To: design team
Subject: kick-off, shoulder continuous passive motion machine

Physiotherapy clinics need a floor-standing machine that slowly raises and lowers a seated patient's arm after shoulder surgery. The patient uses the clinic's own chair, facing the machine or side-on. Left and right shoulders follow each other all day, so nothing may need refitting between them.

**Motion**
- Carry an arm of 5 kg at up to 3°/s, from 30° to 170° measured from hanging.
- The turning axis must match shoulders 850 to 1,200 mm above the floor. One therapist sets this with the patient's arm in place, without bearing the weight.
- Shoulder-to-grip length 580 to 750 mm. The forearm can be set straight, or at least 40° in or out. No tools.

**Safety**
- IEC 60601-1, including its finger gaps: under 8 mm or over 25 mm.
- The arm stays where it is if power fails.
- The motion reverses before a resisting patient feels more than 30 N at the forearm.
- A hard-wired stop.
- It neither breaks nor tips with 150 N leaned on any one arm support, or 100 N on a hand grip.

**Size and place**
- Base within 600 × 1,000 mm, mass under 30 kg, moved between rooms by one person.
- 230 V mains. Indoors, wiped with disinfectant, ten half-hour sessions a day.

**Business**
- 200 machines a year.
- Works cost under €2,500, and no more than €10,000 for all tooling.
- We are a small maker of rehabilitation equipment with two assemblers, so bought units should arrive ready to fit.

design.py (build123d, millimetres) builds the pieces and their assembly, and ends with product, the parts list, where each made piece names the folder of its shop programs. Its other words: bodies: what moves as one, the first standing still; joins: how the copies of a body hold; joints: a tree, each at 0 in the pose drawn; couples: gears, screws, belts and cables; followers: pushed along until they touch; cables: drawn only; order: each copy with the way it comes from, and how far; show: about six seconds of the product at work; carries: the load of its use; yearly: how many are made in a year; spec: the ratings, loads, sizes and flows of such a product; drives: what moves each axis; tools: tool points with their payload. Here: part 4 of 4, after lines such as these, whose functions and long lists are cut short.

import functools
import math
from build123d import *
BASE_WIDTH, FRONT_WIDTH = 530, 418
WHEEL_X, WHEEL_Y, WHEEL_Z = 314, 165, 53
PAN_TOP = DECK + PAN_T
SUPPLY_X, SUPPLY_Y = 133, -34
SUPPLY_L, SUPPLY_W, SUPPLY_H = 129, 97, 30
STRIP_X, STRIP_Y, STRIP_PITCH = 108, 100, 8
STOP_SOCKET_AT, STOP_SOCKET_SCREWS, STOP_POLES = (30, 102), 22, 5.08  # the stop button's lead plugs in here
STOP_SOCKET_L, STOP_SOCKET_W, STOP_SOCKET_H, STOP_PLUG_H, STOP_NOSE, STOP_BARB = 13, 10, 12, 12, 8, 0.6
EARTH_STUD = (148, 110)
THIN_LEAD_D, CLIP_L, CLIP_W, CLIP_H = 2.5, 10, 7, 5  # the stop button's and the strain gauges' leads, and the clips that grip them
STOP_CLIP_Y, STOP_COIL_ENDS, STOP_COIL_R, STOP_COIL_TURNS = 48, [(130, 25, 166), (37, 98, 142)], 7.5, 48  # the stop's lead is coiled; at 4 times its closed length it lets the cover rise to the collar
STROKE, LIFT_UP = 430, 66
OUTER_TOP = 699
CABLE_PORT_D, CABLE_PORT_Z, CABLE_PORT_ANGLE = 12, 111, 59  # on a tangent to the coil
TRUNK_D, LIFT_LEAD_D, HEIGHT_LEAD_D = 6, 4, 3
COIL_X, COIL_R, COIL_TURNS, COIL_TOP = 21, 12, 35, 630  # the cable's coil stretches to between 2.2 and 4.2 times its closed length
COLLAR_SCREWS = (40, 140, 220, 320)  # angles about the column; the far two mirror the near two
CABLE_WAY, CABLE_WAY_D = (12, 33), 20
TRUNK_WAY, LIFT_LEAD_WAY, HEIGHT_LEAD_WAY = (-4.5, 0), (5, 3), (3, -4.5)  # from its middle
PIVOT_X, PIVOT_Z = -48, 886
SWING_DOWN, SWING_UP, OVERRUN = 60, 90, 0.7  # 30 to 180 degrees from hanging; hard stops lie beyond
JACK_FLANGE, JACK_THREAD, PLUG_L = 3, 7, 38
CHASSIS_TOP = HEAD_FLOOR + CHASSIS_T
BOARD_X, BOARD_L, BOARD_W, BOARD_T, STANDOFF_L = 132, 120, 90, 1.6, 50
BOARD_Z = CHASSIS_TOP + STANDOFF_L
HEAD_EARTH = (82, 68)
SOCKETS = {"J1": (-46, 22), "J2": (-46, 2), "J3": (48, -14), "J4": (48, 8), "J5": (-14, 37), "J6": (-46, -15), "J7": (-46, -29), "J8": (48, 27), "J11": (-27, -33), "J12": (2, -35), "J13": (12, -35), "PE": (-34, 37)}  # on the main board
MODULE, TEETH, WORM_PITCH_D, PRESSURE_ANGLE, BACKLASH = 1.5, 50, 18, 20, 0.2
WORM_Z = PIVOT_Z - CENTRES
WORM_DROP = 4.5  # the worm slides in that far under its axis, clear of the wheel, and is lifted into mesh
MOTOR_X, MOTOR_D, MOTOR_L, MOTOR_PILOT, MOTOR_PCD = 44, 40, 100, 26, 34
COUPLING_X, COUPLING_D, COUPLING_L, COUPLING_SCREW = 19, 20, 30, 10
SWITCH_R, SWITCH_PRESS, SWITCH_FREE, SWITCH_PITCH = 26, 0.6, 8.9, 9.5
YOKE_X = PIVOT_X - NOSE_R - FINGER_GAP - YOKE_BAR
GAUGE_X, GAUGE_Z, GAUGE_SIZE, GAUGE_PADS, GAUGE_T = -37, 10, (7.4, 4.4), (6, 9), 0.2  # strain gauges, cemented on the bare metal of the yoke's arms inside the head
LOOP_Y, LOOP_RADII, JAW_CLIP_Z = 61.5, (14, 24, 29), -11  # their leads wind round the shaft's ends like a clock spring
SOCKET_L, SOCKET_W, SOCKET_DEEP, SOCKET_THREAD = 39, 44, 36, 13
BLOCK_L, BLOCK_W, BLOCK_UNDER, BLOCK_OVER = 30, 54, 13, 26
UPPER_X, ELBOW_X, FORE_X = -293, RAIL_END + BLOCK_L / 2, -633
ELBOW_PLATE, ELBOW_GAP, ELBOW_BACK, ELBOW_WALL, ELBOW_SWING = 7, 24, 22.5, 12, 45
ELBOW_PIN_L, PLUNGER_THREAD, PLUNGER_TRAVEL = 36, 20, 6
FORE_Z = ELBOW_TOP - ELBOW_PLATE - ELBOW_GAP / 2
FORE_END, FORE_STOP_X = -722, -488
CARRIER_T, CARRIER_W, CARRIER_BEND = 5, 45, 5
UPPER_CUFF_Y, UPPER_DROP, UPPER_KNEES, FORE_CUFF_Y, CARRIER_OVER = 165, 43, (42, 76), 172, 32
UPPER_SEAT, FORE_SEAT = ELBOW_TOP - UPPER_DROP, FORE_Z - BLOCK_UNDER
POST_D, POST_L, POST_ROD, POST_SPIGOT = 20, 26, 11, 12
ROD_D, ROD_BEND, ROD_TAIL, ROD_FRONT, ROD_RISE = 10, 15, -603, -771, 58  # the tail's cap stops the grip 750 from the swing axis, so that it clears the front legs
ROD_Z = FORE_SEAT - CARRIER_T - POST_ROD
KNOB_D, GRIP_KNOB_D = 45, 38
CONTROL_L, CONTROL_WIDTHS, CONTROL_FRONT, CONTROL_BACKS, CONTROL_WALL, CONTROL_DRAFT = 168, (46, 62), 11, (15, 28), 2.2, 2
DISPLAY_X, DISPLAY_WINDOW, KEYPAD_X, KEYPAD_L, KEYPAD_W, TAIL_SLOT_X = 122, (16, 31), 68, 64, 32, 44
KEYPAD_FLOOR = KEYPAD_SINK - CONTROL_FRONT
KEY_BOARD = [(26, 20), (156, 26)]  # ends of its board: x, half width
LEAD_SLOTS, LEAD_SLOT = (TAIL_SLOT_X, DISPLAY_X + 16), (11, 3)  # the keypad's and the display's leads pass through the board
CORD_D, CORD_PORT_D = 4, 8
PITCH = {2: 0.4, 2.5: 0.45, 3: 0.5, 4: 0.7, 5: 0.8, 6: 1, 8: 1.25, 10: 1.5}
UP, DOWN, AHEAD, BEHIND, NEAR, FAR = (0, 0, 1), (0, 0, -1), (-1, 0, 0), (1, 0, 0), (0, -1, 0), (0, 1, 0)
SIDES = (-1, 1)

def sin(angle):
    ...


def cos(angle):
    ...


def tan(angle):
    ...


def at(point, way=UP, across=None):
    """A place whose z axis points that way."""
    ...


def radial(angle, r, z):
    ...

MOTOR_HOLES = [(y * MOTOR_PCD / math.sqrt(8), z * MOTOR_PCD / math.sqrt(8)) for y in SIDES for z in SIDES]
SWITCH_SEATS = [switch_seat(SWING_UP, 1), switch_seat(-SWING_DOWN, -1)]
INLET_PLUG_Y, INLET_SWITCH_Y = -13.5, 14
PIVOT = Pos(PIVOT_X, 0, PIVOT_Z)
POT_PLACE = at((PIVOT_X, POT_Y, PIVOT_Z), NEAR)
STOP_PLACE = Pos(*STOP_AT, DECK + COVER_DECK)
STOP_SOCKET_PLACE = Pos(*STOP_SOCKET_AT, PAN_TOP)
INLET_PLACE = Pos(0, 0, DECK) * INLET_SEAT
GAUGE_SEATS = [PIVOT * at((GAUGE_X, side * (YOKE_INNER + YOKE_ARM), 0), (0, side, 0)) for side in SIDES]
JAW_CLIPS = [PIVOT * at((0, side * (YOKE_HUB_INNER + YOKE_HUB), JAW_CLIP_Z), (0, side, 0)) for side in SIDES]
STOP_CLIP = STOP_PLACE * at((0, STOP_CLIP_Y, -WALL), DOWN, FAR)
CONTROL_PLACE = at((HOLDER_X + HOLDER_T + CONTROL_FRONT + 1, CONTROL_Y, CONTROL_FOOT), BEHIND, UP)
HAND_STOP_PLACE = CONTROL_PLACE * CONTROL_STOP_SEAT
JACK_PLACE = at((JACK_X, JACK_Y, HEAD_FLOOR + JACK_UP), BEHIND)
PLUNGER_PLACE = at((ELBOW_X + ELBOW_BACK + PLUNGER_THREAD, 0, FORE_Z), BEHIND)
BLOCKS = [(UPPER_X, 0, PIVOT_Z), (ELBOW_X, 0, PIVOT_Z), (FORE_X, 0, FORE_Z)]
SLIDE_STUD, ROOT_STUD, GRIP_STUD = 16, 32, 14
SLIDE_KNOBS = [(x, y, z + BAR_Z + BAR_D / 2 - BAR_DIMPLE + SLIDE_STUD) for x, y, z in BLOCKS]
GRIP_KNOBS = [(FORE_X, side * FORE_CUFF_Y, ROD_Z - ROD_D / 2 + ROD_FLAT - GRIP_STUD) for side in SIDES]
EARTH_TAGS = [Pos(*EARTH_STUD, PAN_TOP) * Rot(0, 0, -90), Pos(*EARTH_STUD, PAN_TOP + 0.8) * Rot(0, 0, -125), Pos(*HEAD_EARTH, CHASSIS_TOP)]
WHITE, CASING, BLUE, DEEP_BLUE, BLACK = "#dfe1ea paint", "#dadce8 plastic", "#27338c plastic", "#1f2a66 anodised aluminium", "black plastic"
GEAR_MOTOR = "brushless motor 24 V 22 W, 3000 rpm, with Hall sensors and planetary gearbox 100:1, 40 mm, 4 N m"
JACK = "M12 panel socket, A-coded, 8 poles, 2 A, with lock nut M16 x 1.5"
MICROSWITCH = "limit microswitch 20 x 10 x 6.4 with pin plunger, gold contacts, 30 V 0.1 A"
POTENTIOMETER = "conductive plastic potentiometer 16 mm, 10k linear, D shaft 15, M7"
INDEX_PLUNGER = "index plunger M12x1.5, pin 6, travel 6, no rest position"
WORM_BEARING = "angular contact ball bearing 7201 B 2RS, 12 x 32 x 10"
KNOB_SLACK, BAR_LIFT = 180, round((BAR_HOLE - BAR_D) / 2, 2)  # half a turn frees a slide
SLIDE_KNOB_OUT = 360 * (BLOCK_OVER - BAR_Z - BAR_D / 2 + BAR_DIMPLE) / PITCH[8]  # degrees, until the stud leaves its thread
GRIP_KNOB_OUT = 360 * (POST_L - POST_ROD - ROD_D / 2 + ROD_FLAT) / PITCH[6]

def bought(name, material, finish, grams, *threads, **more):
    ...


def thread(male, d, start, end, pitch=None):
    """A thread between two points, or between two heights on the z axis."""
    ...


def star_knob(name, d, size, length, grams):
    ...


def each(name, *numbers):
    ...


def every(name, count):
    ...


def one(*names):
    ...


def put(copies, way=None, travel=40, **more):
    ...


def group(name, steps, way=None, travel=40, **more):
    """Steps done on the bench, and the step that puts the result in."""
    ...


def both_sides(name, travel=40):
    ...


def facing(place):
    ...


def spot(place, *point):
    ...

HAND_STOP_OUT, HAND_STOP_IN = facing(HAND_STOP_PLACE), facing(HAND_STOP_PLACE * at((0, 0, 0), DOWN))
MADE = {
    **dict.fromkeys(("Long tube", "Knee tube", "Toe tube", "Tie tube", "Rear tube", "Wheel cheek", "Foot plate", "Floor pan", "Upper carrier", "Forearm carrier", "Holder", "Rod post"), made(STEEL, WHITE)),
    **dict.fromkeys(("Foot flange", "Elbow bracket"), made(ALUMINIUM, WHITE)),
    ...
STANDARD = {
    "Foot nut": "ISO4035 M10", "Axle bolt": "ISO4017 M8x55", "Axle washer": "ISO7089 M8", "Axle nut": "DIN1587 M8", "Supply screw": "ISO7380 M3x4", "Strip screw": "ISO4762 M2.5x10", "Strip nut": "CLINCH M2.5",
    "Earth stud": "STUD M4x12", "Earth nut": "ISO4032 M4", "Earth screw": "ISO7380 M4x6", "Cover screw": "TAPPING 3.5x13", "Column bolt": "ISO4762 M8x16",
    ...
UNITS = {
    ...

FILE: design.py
    "Wheel shim": bought("shim ring 20 x 28 x 2, steel, DIN 988", "spring steel", "steel", 4.7),
    "Worm shim": bought("shim ring 22 x 32 x 0.5, steel, DIN 988", "spring steel", "steel", 1.6),
    "Circlip": bought("shaft circlip DIN 471 20 x 1.2, groove 19 x 1.3", "spring steel", "blackened steel", 1.3, flexible=True),
    "Worm bearing outer": bought(WORM_BEARING, "bearing steel 100Cr6", "steel", 26),
    "Worm bearing inner": bought(WORM_BEARING, "bearing steel 100Cr6", "steel", 11),
    "Limit switch": bought(MICROSWITCH, "PBT", BLACK, 1.6),
    "Limit plunger": bought(MICROSWITCH, "PBT", "red plastic", 0.02),
    "Swing motor": bought(GEAR_MOTOR, "steel", "blackened steel", 590, *[thread(False, 4, (x, y, 0), (x, y, -8)) for x, y in MOTOR_HOLES]),
    "Motor shaft": bought(GEAR_MOTOR, "steel", "steel", 10),
    "Coupling": bought("jaw coupling size 9, 20 x 30, bores 8 and 10, spider 98 Shore A, 5 N m", "aluminium", "aluminium", 19, *[thread(False, 4, (4, 0, z), (COUPLING_D / 2, 0, z)) for z in (-COUPLING_SCREW, COUPLING_SCREW)]),
    "Potentiometer": bought(POTENTIOMETER, "steel", "zinc steel", 6.5, thread(True, 7, 1, 7, 0.75)),
    "Potentiometer shaft": bought(POTENTIOMETER, "aluminium", "aluminium", 1.2),
    "Potentiometer nut": bought(POTENTIOMETER, "brass", "nickel", 0.8, thread(False, 7, 0, 2.5, 0.75)),
    "Standoff": bought("brass board spacer M3 x 50, tapped at both ends", "brass", "brass", 10, thread(False, 3, 0, 8), thread(False, 3, STANDOFF_L, STANDOFF_L - 8)),
    "Control socket": bought(JACK, "brass", "nickel", 14, thread(True, 16, -1, -12, 1.5), thread(False, 12, JACK_FLANGE, JACK_FLANGE - JACK_THREAD - 1, 1)),
    "Socket nut": bought(JACK, "brass", "nickel", 2.8, thread(False, 16, 0, 3, 1.5)),
    "Control plug": bought("M12 cable plug with knurled coupling screw, A-coded, 8 poles, 2 A, for cord 4", "brass", BLACK, 16, thread(True, 12, 0, -JACK_THREAD, 1)),
    "Cord bush": bought("snap-in strain relief grommet for cord 4, hole 8", "TPE", BLACK, 1),
    "Port bush": bought("split strain relief bush, ribbed, for hole 12 and cable 6", "TPE", BLACK, 1),
    "Chassis bush": bought("split strain relief bush, ribbed, for hole 20 and cables 6, 4 and 3", "TPE", BLACK, 5),
    "Display": bought("OLED display module 1.3 in, 128 x 64, I2C, 5 V 30 mA", "glass", "black glass", 6),
    "Keypad": bought("self-adhesive membrane keypad, 4 x 2 keys", "PET", "grey plastic", 2),
    "Root knob": bought(f"star knob {KNOB_D}, with stud M6 x {ROOT_STUD}", "steel", BLACK, 29, thread(True, 6, -ROOT_STUD, 0)),
    "Pressure ring": bought("round spacer M6 x 7, bore 6.4, outside 16, steel", "steel", "zinc steel", 9.3),
    **star_knob("Slide", KNOB_D, 8, SLIDE_STUD, 20),
    **star_knob("Grip", GRIP_KNOB_D, 6, GRIP_STUD, 12),
    "Index body": bought(INDEX_PLUNGER, "steel", "zinc steel", 18, thread(True, 12, -1, -PLUNGER_THREAD, 1.5)),
    "Index plunger": bought(INDEX_PLUNGER, "steel", BLACK, 17),  # a steel pin with a nylon knob
    "Plug pin": bought("slotted spring pin ISO 8752 3 x 16, heavy duty, 6.32 kN", "spring steel", "blackened steel", 0.5, flexible=True),
    "Grip pin": bought("slotted spring pin ISO 8752 3 x 24, heavy duty, 6.32 kN", "spring steel", "blackened steel", 0.8, flexible=True),
    "Rod tip": bought("push-on end cap for rod 10", "PVC", "white plastic", 1),
    "Tray stud": {"bought": "STUD M5x16", "material": "stainless steel 420", "finish": "stainless steel"},  # the hardened kind, for stainless sheet to 92 HRB; plain studs don't clinch into the 304 tray
    "Tray spacer": bought("round spacer M5 x 3, bore 5.3, outside 8, steel", "steel", "zinc steel", 0.7),
    "Hook tape": bought("sew-on hook tape 75, cut to 50", "fabric", "white fabric", 1.2),
    "Loop tape": bought("sew-on loop tape 75, cut to 157", "fabric", "white fabric", 3.6),
    "Short loop tape": bought("sew-on loop tape 75, cut to 112", "fabric", "white fabric", 2.5),
    "Cuff band": bought("polyester webbing 16, cut to 75", "fabric", "#8c8c8e fabric", 0.6),
    "Flap tab": bought("polyester tape 36, cut to 21", "fabric", "white fabric", 0.15),
    "Upper binding": bought("binding tape 18, polyester webbing", "fabric", "#8c8c8e fabric", 13),
    "Forearm binding": bought("binding tape 18, polyester webbing, short", "fabric", "#8c8c8e fabric", 11),
    "Pad binding": bought("binding tape 22, polyester webbing", "fabric", "#8c8c8e fabric", 6),
}


def slider(n):
    """What rides on a rail with block n."""
    return [f"Block-{n}", *each("Block screw", *range(4 * n - 3, 4 * n + 1))]


def cuff_tapes(n):
    return [f"Hook tape-{n}", f"Loop tape-{n}"] if n < 3 else [f"Hook tape-{n}", f"Short loop tape-{n - 2}", f"Cuff band-{n - 2}"]


def cuff(n):
    kind, k = ("Upper", n) if n < 3 else ("Forearm", n - 2)
    return [f"{kind} strap-{k}", f"{kind} binding-{k}", *[f"{name}-{n}" for name in ("Tray", "Pad foam", "Pad skin", "Pad binding")], *[copy for name in ("Tray stud", "Tray spacer", "Tray nut") for copy in each(name, 2 * n - 1, 2 * n)], *cuff_tapes(n)]


SLIDERS = {1: "upper cuffs", 2: "elbow", 3: "forearm cuffs"}
HANDS = {1: "near", 2: "far"}
BODIES = {
    "base": one("Rear tube"),
    **{f"{hand} wheel": [f"Wheel-{n}"] for n, hand in HANDS.items()},
    "stop button": one("Stop button"),
    "hand stop": ["Stop button-2"],
    "head": one("Inner tube", "Top flange", "Guide ring", "Guide shim", "Guide tape", "Lift actuator", "Chassis", "Gear case", "Gear lid", "Motor plate", "Swing motor", "Sensor bracket", "Potentiometer", "Potentiometer nut", "Main board", "Earth screw", "Head shell", "Chassis bush", "Holder", "Control socket", "Socket nut", "Control plug")
    + ["Clevis-2", "Clevis pin-2", "Pin clip-2", "Earth tag-3", "Earth washer-2", *each("Lead clip", 3, 4)]
    + [copy for name in ("Upper clevis screw", "Flange screw", "Guide screw", "Shaft bearing outer", "Worm bearing outer", "Worm shim", "Worm cap", "Stop pin", "Limit switch", "Plate screw", "Bracket screw", "Pivot cap", "Holder screw") for copy in every(name, 2)]
    + [copy for name in ("Head bolt", "Case screw", "Lid screw", "Cap screw", "Switch screw", "Motor screw", "Standoff", "Standoff screw", "Board screw", "Shell lug", "Shell insert", "Shell screw") for copy in every(name, 4)],
    "hand control": one("Control front", "Control back", "Key board", "Display", "Keypad", "Cord bush") + every("Control screw", 4) + [f"{name}-2" for name in ("Stop body", "Stop nut", "Stop contacts")],
    **{f"limit {n}": [f"Limit plunger-{n}"] for n in (1, 2)},
    "worm": one("Worm", "Coupling", "Motor shaft") + every("Worm bearing inner", 2) + every("Coupling screw", 2),
    "arm": one("Output shaft", "Key", "Worm wheel", "Cam", "Cam screw", "Sensor screw", "Potentiometer shaft", "Yoke", "Rail socket", "Upper rail", "Pressure ring", "Root knob", "Rail plug", "Plug pin")
    + [copy for name in ("Shaft bearing inner", "Wheel shim", "Circlip", "Trip screw", "Trip nut", "Yoke screw", "Gauge terminal", "Lead clip") for copy in every(name, 2)] + every("Socket screw", 4) + every("Strain gauge", 4),
    "upper cuffs": slider(1) + one("Upper carrier") + cuff(1) + cuff(2),
    "elbow": slider(2) + one("Elbow bracket", "Elbow pin", "Elbow stop", "Index body", "Index nut"),
    "index plunger": one("Index plunger"),
    "forearm": one("Elbow hub", "Lower rail", "Rail stop") + ["Rail plug-2", "Plug pin-2"],
    "forearm cuffs": slider(3) + one("Forearm carrier") + every("Rod post", 2) + every("Flap tab", 2) + cuff(3) + cuff(4),
    **{f"{body} bar": [f"Pressure bar-{n}"] for n, body in SLIDERS.items()},
    **{f"{body} knob": [f"Slide knob-{n}", f"Slide stud-{n}"] for n, body in SLIDERS.items()},
    **{f"{hand} grip": [f"{name}-{n}" for name in ("Grip rod", "Grip", "Grip pin", "Rod tip")] for n, hand in HANDS.items()},
    **{f"{hand} grip knob": [f"Grip knob-{n}", f"Grip stud-{n}"] for n, hand in HANDS.items()},
}
JOINS = [
    *[[a, b, "weld"] for n in (1, 2) for a, b in ((f"Long tube-{n}", "Rear tube-1"), (f"Long tube-{n}", "Tie tube-1"), (f"Knee tube-{n}", f"Long tube-{n}"), (f"Toe tube-{n}", f"Knee tube-{n}"), (f"Foot bush-{n}", f"Toe tube-{n}"), (f"Foot bush-{n + 2}", "Rear tube-1"), (f"Wheel cheek-{n}", "Rear tube-1"), (f"Wheel cheek-{n + 2}", "Rear tube-1"), ("Foot plate-1", f"Long tube-{n}"), ("Floor pan-1", f"Long tube-{n}"))],
    *[[f"Tube plug-{n}", tube, "press"] for n, tube in enumerate(("Toe tube-1", "Toe tube-2", "Rear tube-1", "Rear tube-1"), 1)],
    ["Earth stud-1", "Floor pan-1", "press"], ["Mains inlet-1", "Floor pan-1", "snap"], ["Stop plug-1", "Stop socket-1", "snap"], ["Lead clip-5", "Base cover-1", "glue"],
    ["Mains connector-1", "Mains inlet-1", "press"],  # it is plugged in by hand, and the friction of its contacts holds it
    ["Foot flange-1", "Outer tube-1", "weld"], ["Top flange-1", "Inner tube-1", "weld"],
    *[join for n in (1, 2) for join in (
        [f"Gauge terminal-{n}", "Yoke-1", "glue"], [f"Lead clip-{n}", "Yoke-1", "glue"], [f"Lead clip-{n + 2}", "Chassis-1", "glue"],
        [f"Trim-{n}", "Base cover-1", "glue"], [f"Pivot cap-{n}", "Head shell-1", "glue"], [f"Pin clip-{n}", f"Clevis pin-{n}", "snap"], [f"Circlip-{n}", "Output shaft-1", "snap"],
        [f"Shaft bearing inner-{n}", "Output shaft-1", "press"], [f"Worm bearing inner-{n}", "Worm-1", "press"],
        [f"Stop pin-{n}", "Gear case-1", "press"], [f"Rod post-{n}", "Forearm carrier-1", "weld"], [f"Grip pin-{n}", f"Grip rod-{n}", "press"], [f"Rod tip-{n}", f"Grip rod-{n}", "press"],
        [f"Upper binding-{n}", f"Upper strap-{n}", "sew"], [f"Forearm binding-{n}", f"Forearm strap-{n}", "sew"], [f"Cuff band-{n}", f"Short loop tape-{n}", "sew"], [f"Flap tab-{n}", f"Forearm binding-{n}", "sew"])],
    *[join for n in (1, 2, 3, 4) for join in (
        [f"Strip nut-{n}", "Floor pan-1", "press"], [f"Cover lug-{n}", "Base cover-1", "glue"], [f"Shell lug-{n}", "Head shell-1", "glue"], [f"Strain gauge-{n}", "Yoke-1", "glue"],
        [f"Shell insert-{n}", f"Shell lug-{n}", "press"],  # it is melted in hot
        [f"Tray stud-{2 * n - 1}", f"Tray-{n}", "press"], [f"Tray stud-{2 * n}", f"Tray-{n}", "press"],
        *[[tape, cuff(n)[0], "sew"] for tape in cuff_tapes(n)[:2]],
        [f"Pad foam-{n}", f"Tray-{n}", "glue"], [f"Pad skin-{n}", f"Pad foam-{n}", "glue"], [f"Pad binding-{n}", f"Pad skin-{n}", "sew"])],
    ["Lower rail-1", "Elbow hub-1", "glue"], ["Port bush-1", "Outer tube-1", "press"], ["Chassis bush-1", "Chassis-1", "press"],
    ["Display-1", "Control front-1", "glue"], ["Keypad-1", "Control front-1", "glue"],
    ["Elbow pin-1", "Elbow bracket-1", "press"], ["Elbow stop-1", "Elbow bracket-1", "press"], ["Plug pin-1", "Upper rail-1", "press"], ["Plug pin-2", "Lower rail-1", "press"],
]

# The travel of each hand slide, from the sizes of what meets at its ends
ELBOW_ROOM = UPPER_X - CARRIER_W / 2 - (ELBOW_X + ELBOW_BACK + ELBOW_WALL)
SLIDE_RANGES = {1: (-ELBOW_ROOM, YOKE_X - SOCKET_L - UPPER_X - CARRIER_W / 2), 2: (0, ELBOW_ROOM), 3: (FORE_END + BLOCK_L / 2 - FORE_X, FORE_STOP_X - 2.75 - BLOCK_L / 2 - FORE_X)}
GRIP_RANGE = (FORE_X + POST_D / 2 + 12 - ROD_TAIL, 20.2)  # from the tip on the post to the grip on the cuff


def joint(name, kind, on, moves, point, axis, travel=None, **more):
    return {"name": name, "type": kind, "on": on, "moves": moves, "at": list(point), "axis": list(axis), **({"range": list(travel)} if travel else {}), **more}


JOINTS = [
    joint("lift", "slide", "base", "head", (0, 0, OUTER_TOP), UP, (-LIFT_UP, STROKE - LIFT_UP)),  # the actuator's own end switches end it
    joint("swing", "hinge", "head", "arm", (PIVOT_X, 0, PIVOT_Z), FAR, (-SWING_DOWN, SWING_UP)),  # the limit switches end it, just short of the stop pins
    joint("worm", "hinge", "head", "worm", (PIVOT_X, 0, WORM_Z), BEHIND),
    *[joint(f"{SLIDERS[n]} slide", "slide", on, SLIDERS[n], BLOCKS[n - 1], BEHIND, SLIDE_RANGES[n], after={f"{SLIDERS[n]} knob": KNOB_SLACK, f"{SLIDERS[n]} bar": BAR_LIFT}, holds_by=[f"Pressure bar-{n}", rail_copy]) for n, on, rail_copy in ((1, "arm", "Upper rail-1"), (2, "arm", "Upper rail-1"), (3, "forearm", "Lower rail-1"))],
    *[joint(f"{body} knob", "screw", body, f"{body} knob", SLIDE_KNOBS[n - 1], UP, (0, SLIDE_KNOB_OUT), pitch=PITCH[8], comes_out=True) for n, body in SLIDERS.items()],
    *[joint(f"{body} bar", "slide", body, f"{body} bar", BLOCKS[n - 1], UP, (0, BAR_LIFT), after={f"{body} knob": KNOB_SLACK}, holds_by=[f"Slide stud-{n}", f"Pressure bar-{n}"]) for n, body in SLIDERS.items()],
    joint("index plunger", "slide", "elbow", "index plunger", spot(PLUNGER_PLACE, 0, 0, 0), BEHIND, (0, PLUNGER_TRAVEL), holds_by=one("Index plunger", "Index body")),
    joint("elbow swivel", "hinge", "elbow", "forearm", (ELBOW_X, 0, FORE_Z), UP, (-ELBOW_SWING, ELBOW_SWING), after={"index plunger": PLUNGER_TRAVEL}, holds_by=one("Index plunger", "Elbow hub")),
    *[j for (n, hand), side in zip(HANDS.items(), SIDES) for j in (
        joint(f"{hand} grip slide", "slide", "forearm cuffs", f"{hand} grip", (FORE_X, side * FORE_CUFF_Y, ROD_Z), BEHIND, GRIP_RANGE, after={f"{hand} grip knob": KNOB_SLACK}, holds_by=[f"Grip stud-{n}", f"Grip rod-{n}"]),
        joint(f"{hand} grip knob", "screw", "forearm cuffs", f"{hand} grip knob", GRIP_KNOBS[n - 1], DOWN, (0, GRIP_KNOB_OUT), pitch=PITCH[6], comes_out=True),
        joint(f"{hand} wheel", "hinge", "base", f"{hand} wheel", (WHEEL_X, side * WHEEL_Y, WHEEL_Z), FAR))],
    *[joint(f"limit {n}", "slide", "head", f"limit {n}", spot(PIVOT * seat, -2.5, SWITCH_FREE, 3.2), facing(seat * at((0, 0, 0), NEAR)), (0, 1)) for n, seat in enumerate(SWITCH_SEATS, 1)],
    joint("hand control", "slide", "head", "hand control", spot(CONTROL_PLACE, 0, 0, 0), UP, (0, 80), comes_out=True),
    joint("stop button", "slide", "base", "stop button", spot(STOP_PLACE, 0, 0, 0), DOWN, (0, 4), holds_by=one("Stop button", "Stop body")),
    joint("hand stop", "slide", "hand control", "hand stop", spot(HAND_STOP_PLACE, 0, 0, 0), HAND_STOP_IN, (0, 4), holds_by=["Stop button-2", "Stop body-2"]),
]


def cuff_steps(n):
    strap, binding, tray_copy, foam, skin, edging, *fixings = cuff(n)
    pad = group(f"pad {n}", [put(foam), put(skin, UP), put(edging, in_place="wound")], UP)
    trough_steps = group(f"trough {n}", [put(tray_copy), put(fixings[:2], UP), *pad], path=[[0, 0, 14], [130, 0, 0]])
    tab = [put(f"Flap tab-{n - 2}", AHEAD, 90)] if n > 2 else []
    return [*group(f"cuff {n}", [put(strap), *[put(tape, AHEAD, 90) for tape in cuff_tapes(n)], put(binding, in_place="wound"), *tab, *trough_steps, put(fixings[2:4], DOWN)], UP), put(fixings[4:6], DOWN)]


def block_steps(n):
    """Block n with its bar and knob, screwed down on what it carries."""
    block_copy, *screws = slider(n)
    return [put(block_copy, UP), put(f"Pressure bar-{n}", NEAR, 60), put(screws, UP, 50), put([f"Slide knob-{n}", f"Slide stud-{n}"], UP)]


def grip_steps(n):
    return [*cuff_steps(n + 2), *group(f"grip {n}", [put(f"Grip rod-{n}"), put(f"Grip-{n}", BEHIND), put(f"Grip pin-{n}", DOWN, 32)], AHEAD, 120), put(f"Rod tip-{n}", BEHIND), put([f"Grip knob-{n}", f"Grip stud-{n}"], DOWN)]


def bearing(name, n):
    return [f"{name} bearing outer-{n}", f"{name} bearing inner-{n}"]


FRAME_STEPS = [
    put("Rear tube-1"), put(every("Long tube", 2), UP), put("Tie tube-1", UP), put(every("Knee tube", 2), UP), put(every("Toe tube", 2), UP), put(every("Foot bush", 4), UP),
    put(every("Wheel cheek", 4), BEHIND), put(one("Foot plate", "Floor pan"), UP), put("Earth stud-1", DOWN), put(every("Strip nut", 4), DOWN),
    put(each("Tube plug", 1, 3), NEAR), put(each("Tube plug", 2, 4), FAR),
    *[step for n in (1, 2, 3, 4) for step in group(f"foot {n}", [put(f"Foot-{n}"), put(f"Foot nut-{n}", UP)], DOWN)],
    *[step for n in (1, 2) for step in group(f"wheel {n}", [put(f"Wheel-{n}"), put(f"Wheel sleeve-{n}", FAR)], BEHIND, 60)],
    put("Axle bolt-1", FAR, 60), put("Axle bolt-2", NEAR, 60), *both_sides("Axle washer"), *both_sides("Axle nut"),
    put("Power supply-1", UP), put(every("Supply screw", 4), DOWN), put(one("Terminal strip", "Terminal tubes", "Terminal screws"), UP), put("Stop socket-1", UP), put(every("Strip screw", 4), UP), put("Earth tag-1", UP), put("Earth tag-2", UP), put("Earth washer-1", UP), put("Earth nut-1", UP),
    put("Mains inlet-1", facing(INLET_PLACE)),
]
COLUMN_STEPS = [
    put(one("Clevis", "Cable rod"), UP), put([*every("Lower clevis screw", 2), "Rod screw-1"], DOWN), put(one("Lift actuator", "Lift rod"), UP), put("Clevis-2", UP),
    put(every("Clevis pin", 2), NEAR, 50), put(every("Pin clip", 2), AHEAD, 15),
    *group("outer column", [put("Outer tube-1"), put("Foot flange-1", DOWN), put("Column key-1", UP, 80), put(every("Key screw", 4), BEHIND), put("Port bush-1", (cos(CABLE_PORT_ANGLE), sin(CABLE_PORT_ANGLE), 0))], UP, 730), put(every("Column bolt", 4), UP),
    put("Stop plug-1", UP),  # on the button's coiled lead: it goes in while the cover, on its way down, is still 300 up
    *group("cover", [put("Base cover-1"), put(every("Cover lug", 4), DOWN), put(every("Trim", 2), (-sin(45), 0, cos(45))), put(one("Stop body", "Stop button"), UP), put("Stop nut-1", DOWN), put("Stop contacts-1", DOWN), put("Lead clip-5", DOWN)], UP, 740),
    put(every("Cover screw", 4), DOWN),
    *group("inner column", [put("Inner tube-1"), put("Top flange-1", UP), put("Collar-1", DOWN, 560), put("Guide ring-1", DOWN), put("Guide screw-1", FAR), put("Guide screw-2", NEAR), *[put(tape, in_place="wound") for tape in one("Guide shim", "Guide tape")]], UP, 670),
    *[put(f"Collar screw-{n}", (cos(angle), sin(angle), 0)) for n, angle in enumerate(COLLAR_SCREWS, 1)], put(every("Upper clevis screw", 2), UP),
]
CAM_STEPS = [put("Cam-1"), *[step for n, way in ((1, DOWN), (2, UP)) for step in group(f"trip {n}", [put(f"Trip screw-{n}"), put(f"Trip nut-{n}", [-v for v in way])], way)]]
GEAR_STEPS = [
    put("Gear case-1"), put(every("Stop pin", 2), NEAR), put(bearing("Shaft", 1), FAR, 70),
    *group("shaft", [put("Output shaft-1"), put("Key-1", DOWN), put("Worm wheel-1", FAR, 75), *both_sides("Wheel shim", 50)], FAR, 100),
    *group("lid", [put("Gear lid-1"), put(bearing("Shaft", 2), NEAR)], FAR, 50), put(every("Lid screw", 4), FAR), *both_sides("Circlip"),
    put("Worm-1", path=[[0, 0, -WORM_DROP], [90, 0, 0]]),
    *[step for n, way in ((1, AHEAD), (2, BEHIND)) for step in (put(bearing("Worm", n), way, 45), put(f"Worm shim-{n}", way), put(f"Worm cap-{n}", way), put(each("Cap screw", 2 * n - 1, 2 * n), way))],
    put("Coupling-1", BEHIND), put("Coupling screw-1", UP), *group("cam", CAM_STEPS, NEAR), put("Cam screw-1", UP),
    *[put([f"Limit switch-{n}", f"Limit plunger-{n}"], NEAR) for n in (1, 2)], put(every("Switch screw", 4), NEAR),
]
YOKE_STEPS = [
    put("Yoke-1"), put(each("Strain gauge", 1, 2), NEAR), put(each("Strain gauge", 3, 4), FAR), *both_sides("Gauge terminal"), *both_sides("Lead clip"),
    put("Rail socket-1", AHEAD), put(every("Socket screw", 4), BEHIND),
]
HEAD_STEPS = [
    put("Chassis-1"), put("Control socket-1", BEHIND), put("Socket nut-1", AHEAD), *group("gear box", GEAR_STEPS, UP), put(every("Case screw", 4), DOWN),
    *group("motor", [put("Motor plate-1"), put(one("Swing motor", "Motor shaft"), BEHIND), put(every("Motor screw", 4), AHEAD)], BEHIND), put(every("Plate screw", 2), DOWN), put("Coupling screw-2", UP),
    put(each("Lead clip", 3, 4), UP), *group("yoke", YOKE_STEPS, AHEAD, 90), put(every("Yoke screw", 2), UP),
    *group("sensor", [put("Sensor bracket-1"), put(one("Potentiometer", "Potentiometer shaft"), FAR), put("Potentiometer nut-1", NEAR)], FAR), put(every("Bracket screw", 2), UP), put("Sensor screw-1", UP),
    put(every("Standoff", 4), UP), put(every("Standoff screw", 4), DOWN), put("Main board-1", UP), put(every("Board screw", 4), UP),
    put("Earth tag-3", UP), put("Earth washer-2", UP), put("Earth screw-1", UP), put("Holder-1", DOWN), put(every("Holder screw", 2), DOWN),
]
SHELL_STEPS = [put("Head shell-1"), put(every("Shell lug", 4), DOWN), put(every("Shell insert", 4), DOWN), *both_sides("Pivot cap")]
CONTROL_STEPS = [put("Control front-1"), put("Display-1", BEHIND), put("Keypad-1", AHEAD), put("Key board-1", BEHIND), put("Cord bush-1", BEHIND),
    *group("control back", [put("Control back-1"), put(["Stop body-2", "Stop button-2"], HAND_STOP_OUT), put("Stop nut-2", HAND_STOP_IN), put("Stop contacts-2", HAND_STOP_IN)], BEHIND), put(every("Control screw", 4), BEHIND)]
ELBOW_STEPS = [
    put("Elbow hub-1"), put("Lower rail-1", AHEAD), put("Rail stop-1", DOWN), put("Elbow bracket-1", BEHIND, 50), put("Elbow pin-1", UP), put("Elbow stop-1", UP),
    *group("plunger", [put(one("Index body", "Index plunger")), put("Index nut-1", AHEAD)], BEHIND), *block_steps(2),
]
ARM_STEPS = [
    put("Upper rail-1"), put("Rail plug-1", AHEAD), put("Plug pin-1", UP), *group("forearm", ELBOW_STEPS, BEHIND, 250),
    *group("upper cuffs", [put("Upper carrier-1"), *block_steps(1), *cuff_steps(1), *cuff_steps(2)], BEHIND, 150),
    *group("forearm cuffs", [put("Forearm carrier-1"), put(every("Rod post", 2), DOWN), *block_steps(3), *grip_steps(1), *grip_steps(2)], AHEAD, 120), put("Rail plug-2", AHEAD), put("Plug pin-2", UP),
]

ORDER = [
    *FRAME_STEPS, *COLUMN_STEPS, *group("head", HEAD_STEPS, UP), put(every("Head bolt", 4), UP), put(every("Flange screw", 2), DOWN), put("Chassis bush-1", UP, 15),
    *group("shell", SHELL_STEPS, UP, 140), put(every("Shell screw", 4), DOWN), *group("arm", ARM_STEPS, AHEAD), put("Pressure ring-1", UP), put("Root knob-1", UP),
    *group("hand control", CONTROL_STEPS, UP, 80), put("Control plug-1", BEHIND), put("Mains connector-1", facing(INLET_PLACE)),
]

LEADS = {"live": "brown plastic", "neutral": "blue plastic", "earth": "#9bb527 plastic", "plus": "red plastic", "minus": BLACK, "signal": "grey plastic"}


def course(body, corners, radius):
    """Points and headings along straight runs between corners, which are rounded by that radius."""
    points = [Vector(*corner) for corner in corners]
    ways = [(b - a).normalized() for a, b in zip(points, points[1:])]
    stops = [(points[0], ways[0])]
    for point, before, after in zip(points[1:], ways, ways[1:]):
        lead = radius * tan(before.get_angle(after) / 2)
        stops += [(point - before * lead, before), (point + after * lead, after)]
    stops.append((points[-1], ways[-1]))
    return [[body, [round(v, 2) for v in point], [round(v, 3) for v in way]] for k, (point, way) in enumerate(stops) if k in (0, len(stops) - 1) or (point - stops[k - 1][0]).length > 1]


def cable(d, finish, body, *corners, radius=None):
    return {"d": d, "finish": LEADS.get(finish, finish), "through": course(body, corners, radius or 3.3 * d)}


def plugged(name, *corners, over=28, pin=0):
    """Corners that end by dropping into a socket of the main board."""
    x, y = SOCKETS[name][0], SOCKETS[name][1] + pin
    return [*corners, (BOARD_X + x, y, BOARD_Z + BOARD_T + over), (BOARD_X + x, y, BOARD_Z + BOARD_T)]


def supply_bay(k, out=0):
    """Terminals 0 to 6 of the supply: live, neutral, earth, two minus, two plus."""
    return (SUPPLY_X + (3 - k) * 9.5, SUPPLY_Y + SUPPLY_L / 2 - 2 + out, PAN_TOP + 11)


def strip_bay(k, side=-1, out=0):
    """Poles 0 to 3 of the terminal strip: plus, minus, stop loop, earth."""
    return (STRIP_X + (k - 1.5) * STRIP_PITCH, STRIP_Y + side * (8.5 + out), PAN_TOP + 3.5)


def inlet_tab(x, y, out=0):
    return spot(INLET_PLACE, x, y, -32 - out)


def stop_tab(x, y, out=0, place=STOP_PLACE):
    return spot(place, 4.4 * x, 6.5 * y, -34 - out)


def switch_tab(n, x, out=0):
    return spot(PIVOT * SWITCH_SEATS[n], x, -9.3 - out, 3.2)


def coil_points():
    """The retractile part of the column cable, a quarter turn apart."""
    rise = (COIL_TOP - CABLE_PORT_Z) / (4 * COIL_TURNS)
    return [["base" if k <= 2 * COIL_TURNS else "head", [COIL_X - COIL_R * round(sin(90 * k)), COIL_R * round(cos(90 * k)), round(CABLE_PORT_Z + k * rise, 1)], [-round(cos(90 * k)), -round(sin(90 * k)), round(rise / (COIL_R * math.pi / 2), 3)]] for k in range(1, 4 * COIL_TURNS)]


def stop_lead():
    """From the button's cores through the clip under the cover, and by its coils, a quarter turn apart, to the plug."""
    start, end = (Vector(*point) for point in STOP_COIL_ENDS)
    axis, rise = Location(Plane(start, x_dir=(end - start).cross(Vector(UP)), z_dir=end - start)), (end - start).length / (4 * STOP_COIL_TURNS)
    turns = [axis * Rot(0, 0, 90 * k) * Pos(STOP_COIL_R, 0, k * rise) for k in range(4 * STOP_COIL_TURNS + 1)]
    clipped = [STOP_FORK, spot(STOP_PLACE, 0, 27, -41), *[spot(STOP_CLIP, x, 0, CLIP_H / 2) for x in (-16, 12)]]
    plug = [spot(STOP_SOCKET_PLACE, 0, 0, STOP_SOCKET_H + STOP_PLUG_H + up) for up in (14, 0)]
    coils = [["base", spot(place, 0, 0, 0), list(facing(place * at((0, 0, 0), FAR)))] for place in turns]
    return {"d": THIN_LEAD_D, "finish": "grey rubber", "through": [*course("base", clipped, 8), *coils, *course("base", plug, 8)]}


def gauge_lead(n, socket, *corners, over):
    """From the terminal on one of the yoke's arms through the clip on its jaw, round the shaft's end, and through the clip on the chassis to the board."""
    y, floor = SIDES[n] * LOOP_Y, CHASSIS_TOP + CLIP_H / 2
    clipped = [spot(GAUGE_SEATS[n], 0, 0, GAUGE_T + THIN_LEAD_D / 2), *[spot(JAW_CLIPS[n], x, 0, CLIP_H / 2) for x in (-20, CLIP_L / 4)]]
    loop = [[body, spot(PIVOT, r * cos(angle), y, r * sin(angle)), [round(-sin(angle), 3), 0, round(cos(angle), 3)]] for body, angle, r in zip(("arm", "head"), (0, 135), LOOP_RADII)]
    fall = [(PIVOT_X - LOOP_RADII[2], y, PIVOT_Z), (PIVOT_X - LOOP_RADII[2], y, floor), (PIVOT_X + CLIP_L, y, floor)]
    return {"d": THIN_LEAD_D, "finish": LEADS["signal"], "through": [*course("arm", clipped, 12), *loop, *course("head", plugged(socket, *fall, *corners, over=over), 16)]}


STOP_FORK = spot(STOP_PLACE, 0, 18, -41)  # where the stop lead's two cores part
TRUNK_UP, LIFT_LEAD_UP, HEIGHT_LEAD_UP = ((CABLE_WAY[0] + x, CABLE_WAY[1] + y) for x, y in (TRUNK_WAY, LIFT_LEAD_WAY, HEIGHT_LEAD_WAY))
MOTOR_PLUG_X = MOTOR_X + MOTOR_L + 4
COIL_ENDS = [(242, -106, 581), (271, -14, 723)]  # of the hand control's coiled cord, as it hangs

# Supply rails
#   230 V mains, 0.6 A: cord, a fuse T 2 A in each pole and a two-pole switch in the inlet, power supply.
#   Earth: inlet, the floor pan's stud, terminal strip; from there to the supply, and up the column cable through J1 and J10 to the head's chassis.
#   24 V, 4.5 A: power supply, terminal strip, coiled column cable of 4 x 0.75 mm2 (plus, minus, stop loop, earth), main board J1 and fuse F1.
#   24 V for the motors, 3.6 A at most: behind relays K1 and K2 in series, whose coils are fed through the closed contacts of both stop buttons, four in series.
#     The base button's coiled lead of 2 x 0.14 mm2 plugs into a socket beside the strip; the hand control's button lies in the loop through J8. With either plug out, the relays stay open.
#     K1 closes first and charges the rail through a resistor, K2 then shorts that. The processor reads the rail back, and refuses to start on a welded contact.
#   5 V, 0.5 A: converter U1 on the main board, for the processor, the sensors and the hand control.
# Loads and inputs
#   Torque on the arm's side of the worm: two strain gauges on each arm of the yoke, J12 and J13, make one bridge of 5 mA; amplifier U8 gives 10 mV a N m, read to 0.5 N m.
#     Each lead has its upper gauge on pin 1. J13 is fed the other way round; its plug is a JST PH and J12's a JST XH, so the two can't be swapped.
#     Before each run the processor weighs the resting limb, and takes that moment by the cosine of the angle. From the first stroke on, up or down, it reverses the swing
#     or stops the lift when the torque is 7 N m off that, 12 N at the forearm cuff. An open gauge or lead drives U8 to its rail, and the processor drops the relays.
#   Swing motor: three-phase bridge U4; socket J3, Hall sensors J4. Its current only checks the gauges and guards the gears: the comparator can't be set over 1.08 A, 80 N m.
#   Lift actuator, 2.5 A: H-bridge U3, which holds it to 2.5 A going up and to 0.9 A going down; socket J2; its end switches lie inside it.
#     It runs only while its key is held, and backs off when its current rises. Its potentiometer, on J11, gives the axis height; the swing clears collar, frame and floor at every height.
#   Angle potentiometer J5, limit switches J6 and J7, hand control J8 through the panel socket (six cores: 5 V, a serial link and the stop loop), the base's stop button J1. Both drives lock themselves: no brake.
#     The link is timed by crystal Y1. Each poll starts with a sync byte, from which the hand control takes its baud rate; 100 ms without a valid reply stop both drives.
CABLES = [
    cable(6, "black rubber", "base", spot(INLET_PLACE, 0, INLET_PLUG_Y, 49), spot(INLET_PLACE, 0, INLET_PLUG_Y, 75), (440, 75, 115), (560, 75, 3), (640, 75, 3), radius=70),  # the mains cord runs on to its earthed plug
    cable(2.4, "live", "base", inlet_tab(4, INLET_SWITCH_Y + 3.5), inlet_tab(4, INLET_SWITCH_Y + 3.5, 11), supply_bay(0, 8), supply_bay(0)),
    cable(2.4, "neutral", "base", inlet_tab(-4, INLET_SWITCH_Y - 3.5), inlet_tab(-4, INLET_SWITCH_Y - 3.5, 10), (152, 57.5, 93), supply_bay(1, 8), supply_bay(1)),
    cable(2.4, "earth", "base", inlet_tab(0, INLET_PLUG_Y + 2), inlet_tab(0, INLET_PLUG_Y + 2, 12), (EARTH_STUD[0], 79.5, PAN_TOP + 1.9), (EARTH_STUD[0], EARTH_STUD[1] - 17, PAN_TOP + 1.9)),
    cable(2.4, "earth", "base", spot(EARTH_TAGS[1], 17, 0, 1.9), spot(EARTH_TAGS[1], 30, 0, 1.9), (STRIP_X + 12, 78, PAN_TOP + 3.5), strip_bay(3)),
    cable(2.4, "earth", "base", supply_bay(2), supply_bay(2, 12), (130, 52, 102), (122, 74, 102), (STRIP_X + 12, 82, PAN_TOP + 8), (*strip_bay(3)[:2], PAN_TOP + 8)),
    cable(2.4, "minus", "base", supply_bay(4), supply_bay(4, 10), strip_bay(1, out=20), strip_bay(1)),
    cable(2.4, "plus", "base", supply_bay(6), supply_bay(6, 10), strip_bay(0, out=20), strip_bay(0)),
    *[cable(1.8, "signal", "base", *[spot(STOP_SOCKET_PLACE, side * STOP_POLES / 2, y, 3.5) for y in (STOP_SOCKET_W / 2, strip_bay(k, 1, out)[1] - STOP_SOCKET_AT[1])], strip_bay(k, 1, out), strip_bay(k, 1)) for k, side, out in ((0, 1, 7), (2, -1, 10))],
    stop_lead(),
    *[cable(1, "signal", "base", stop_tab(side, 1), stop_tab(side, 1, 7), STOP_FORK) for side in SIDES],
    cable(1, "signal", "base", stop_tab(-1, -1), stop_tab(-1, -1, 7), stop_tab(1, -1, 7), stop_tab(1, -1)),  # puts the two contacts in series
    {"d": TRUNK_D, "finish": "grey rubber", "through": [  # its four cores part over the strip, one to each pole
        *course("base", [(STRIP_X, STRIP_Y, PAN_TOP + 13), (STRIP_X, STRIP_Y, 134), *[spot(radial(CABLE_PORT_ANGLE, r, CABLE_PORT_Z), 0, 0, 0) for r in (105, 36)]], 19),
        *coil_points(),
        *course("head", plugged("J1", (*TRUNK_UP, COIL_TOP + 40), (*TRUNK_UP, 850), (56, 30, 906), over=36), 20)]},
    cable(LIFT_LEAD_D, "black rubber", "head", *plugged("J2", (LIFT_LEAD_UP[0], 22, 760), (*LIFT_LEAD_UP, 760), (*LIFT_LEAD_UP, 845), (52, 14, 898))),
    cable(HEIGHT_LEAD_D, "signal", "head", *plugged("J11", (HEIGHT_LEAD_UP[0], 22, 770), (*HEIGHT_LEAD_UP, 770), (*HEIGHT_LEAD_UP, 856), (40, 6, 905), over=40), radius=6),
    cable(2.4, "earth", "head", *plugged("PE", (HEAD_EARTH[0] + 17, HEAD_EARTH[1], CHASSIS_TOP + 1.9), (116, HEAD_EARTH[1], CHASSIS_TOP + 1.9), (108, 60, 887), over=16)),
    cable(4.5, "black rubber", "head", *plugged("J3", (MOTOR_PLUG_X, -5, WORM_Z), (212, -12, WORM_Z), (212, -12, 902), over=32)),
    cable(3.5, "signal", "head", *plugged("J4", (MOTOR_PLUG_X, 5, WORM_Z), (205, 2, WORM_Z), (205, 8, 898))),
    *[cable(1.4, "signal", "head", *plugged("J5", spot(POT_PLACE, 5 * k, -17.5, -3.55), spot(POT_PLACE, 5 * k, -36 + 2 * k, -3.55), (20, 72, 850 + 2 * k), (112, 66, 896 + 2 * k), over=26 + 2 * k, pin=2.5 * k)) for k in (-1, 0, 1)],
    *[cable(1.4, "signal", "head", *plugged("J6", switch_tab(0, 8 * k), switch_tab(0, 8 * k, 10 - k), (-87 + k, -33.2, 832 + k), (50 - k, -33.2, 832 + k), (62, -20 + k, 894), over=24, pin=1.25 * k)) for k in SIDES],
    *[cable(1.4, "signal", "head", *plugged("J7", switch_tab(1, 8 * k), switch_tab(1, 8 * k, 8), (-90, -36 + k, 903), (-90, -37 + k, 827), (54, -37 + k, 827), (62, -36 + k, 892), over=22, pin=1.25 * k)) for k in SIDES],
    gauge_lead(0, "J12", (40, -58, 850), (70, -56, 896), over=26), gauge_lead(1, "J13", (20, 58, 842), (62, 52, 920), over=49),
    *[cable(0.3, "copper", "arm", spot(seat, x, k * (GAUGE_Z - 1), GAUGE_T + 0.15), spot(seat, x, k * pad, GAUGE_T + 0.15)) for seat in GAUGE_SEATS for k in SIDES for x, pad in ((-2.5, 0.5), (-1.5, 3))],
    cable(CORD_D, "signal", "head", *plugged("J8", spot(JACK_PLACE, 0, 0, -12), spot(JACK_PLACE, 0, 0, -26), (206, 27, 899))),
    cable(CORD_D, "black rubber", "head", spot(JACK_PLACE, 0, 0, JACK_FLANGE + PLUG_L), spot(JACK_PLACE, 0, 0, JACK_FLANGE + PLUG_L + 24), (284, 4, 775), COIL_ENDS[1], radius=18),
    {"d": 13, "finish": "black rubber", "through": course("head", [COIL_ENDS[0], (258.5, -56, 400), (276, 0, 400), (279, 8, 560), COIL_ENDS[1]], 34)},
    cable(CORD_D, "black rubber", "head", spot(CONTROL_PLACE, KEY_BOARD[0][0], 0, 0), spot(CONTROL_PLACE, -22, 0, 0), (266, -28, 650), (258, -55, 598), COIL_ENDS[0], radius=40),
    cable(1, "signal", "hand control", *[spot(CONTROL_PLACE, LEAD_SLOTS[1] - back, 0, z) for back, z in ((0, CONTROL_WALL + 4 - CONTROL_FRONT), (0, 14), (8, 14), (8, BOARD_T))]),
    cable(0.3, "signal", "hand control", *[spot(CONTROL_PLACE, TAIL_SLOT_X + on, 0, z) for on, z in ((0, KEYPAD_FLOOR), (0, BOARD_T + 1), (12, BOARD_T + 0.2))]),
    *[cable(1, "signal", "hand control", stop_tab(side, -1, 0, HAND_STOP_PLACE), stop_tab(side, -1, 11, HAND_STOP_PLACE), spot(CONTROL_PLACE, DISPLAY_X, -4.4 * side, BOARD_T)) for side in SIDES],
    cable(1, "signal", "hand control", *[stop_tab(x, 1, out, HAND_STOP_PLACE) for x, out in ((-1, 0), (-1, 7), (1, 7), (1, 0))]),  # puts its two contacts in series
]

product = {
    "name": "Shoulder continuous passive motion machine",
    "yearly": 200,
    "pieces": {
        **{name: {"folder": name.lower().replace(" ", "_"), **entry} for name, entry in MADE.items()},
        **{name: {"bought": size} for name, size in STANDARD.items()},
        **UNITS,
    },
    "bodies": BODIES,
    "joins": JOINS,
    "joints": JOINTS,
    "couples": [{"follows": "worm", "drive": "swing", "ratio": TEETH, "between": one("Worm", "Worm wheel")}],
    "followers": [{"joint": f"limit {n}", "between": [f"Limit plunger-{n}", f"Trip screw-{n}"], "toward": -1} for n in (1, 2)],
    "drives": [
        {"joint": "lift", "by": one("Lift actuator", "Lift rod"), "rated": 1500, "peak": 1500, "speed": 10},
        {"joint": "swing", "by": one("Swing motor", "Motor shaft"), "rated": 60, "peak": 80, "speed": 3},  # 4 N m at the gearbox, 50:1; the worm is 30 % efficient at worst and 40 % run in
    ],
    "tools": [{"on": "Pad skin-3", "at": [FORE_X, -FORE_CUFF_Y, FORE_SEAT + 20], "payload_kg": 5}],  # the patient's arm lies in both cuffs of one side; all its weight is put on the outer one
    "cables": CABLES,
    "order": ORDER,
    "show": [
        {"move": {"lift": 220}, "seconds": 1.2},
        {"move": {"swing": -55}, "seconds": 1.2},
        {"move": {"swing": 80}, "seconds": 2},
        {"move": {"swing": 0}, "seconds": 1.2},
        {"move": {"lift": 0}, "seconds": 1},
    ],
    "carries": [{"on": each("Pad skin", 1, 3), "newtons": 50}],
    "spec": {
        "grams": 27200, "size": [None, BASE_WIDTH, None], "volts": 230, "watts": 108,
        "loads": [{"joint": "swing", "newton_metres": 80}, {"on": "Tray-3", "newtons": 150, "way": list(DOWN)}, {"on": "Grip-1", "newtons": 100, "way": list(DOWN)}],
    },
}
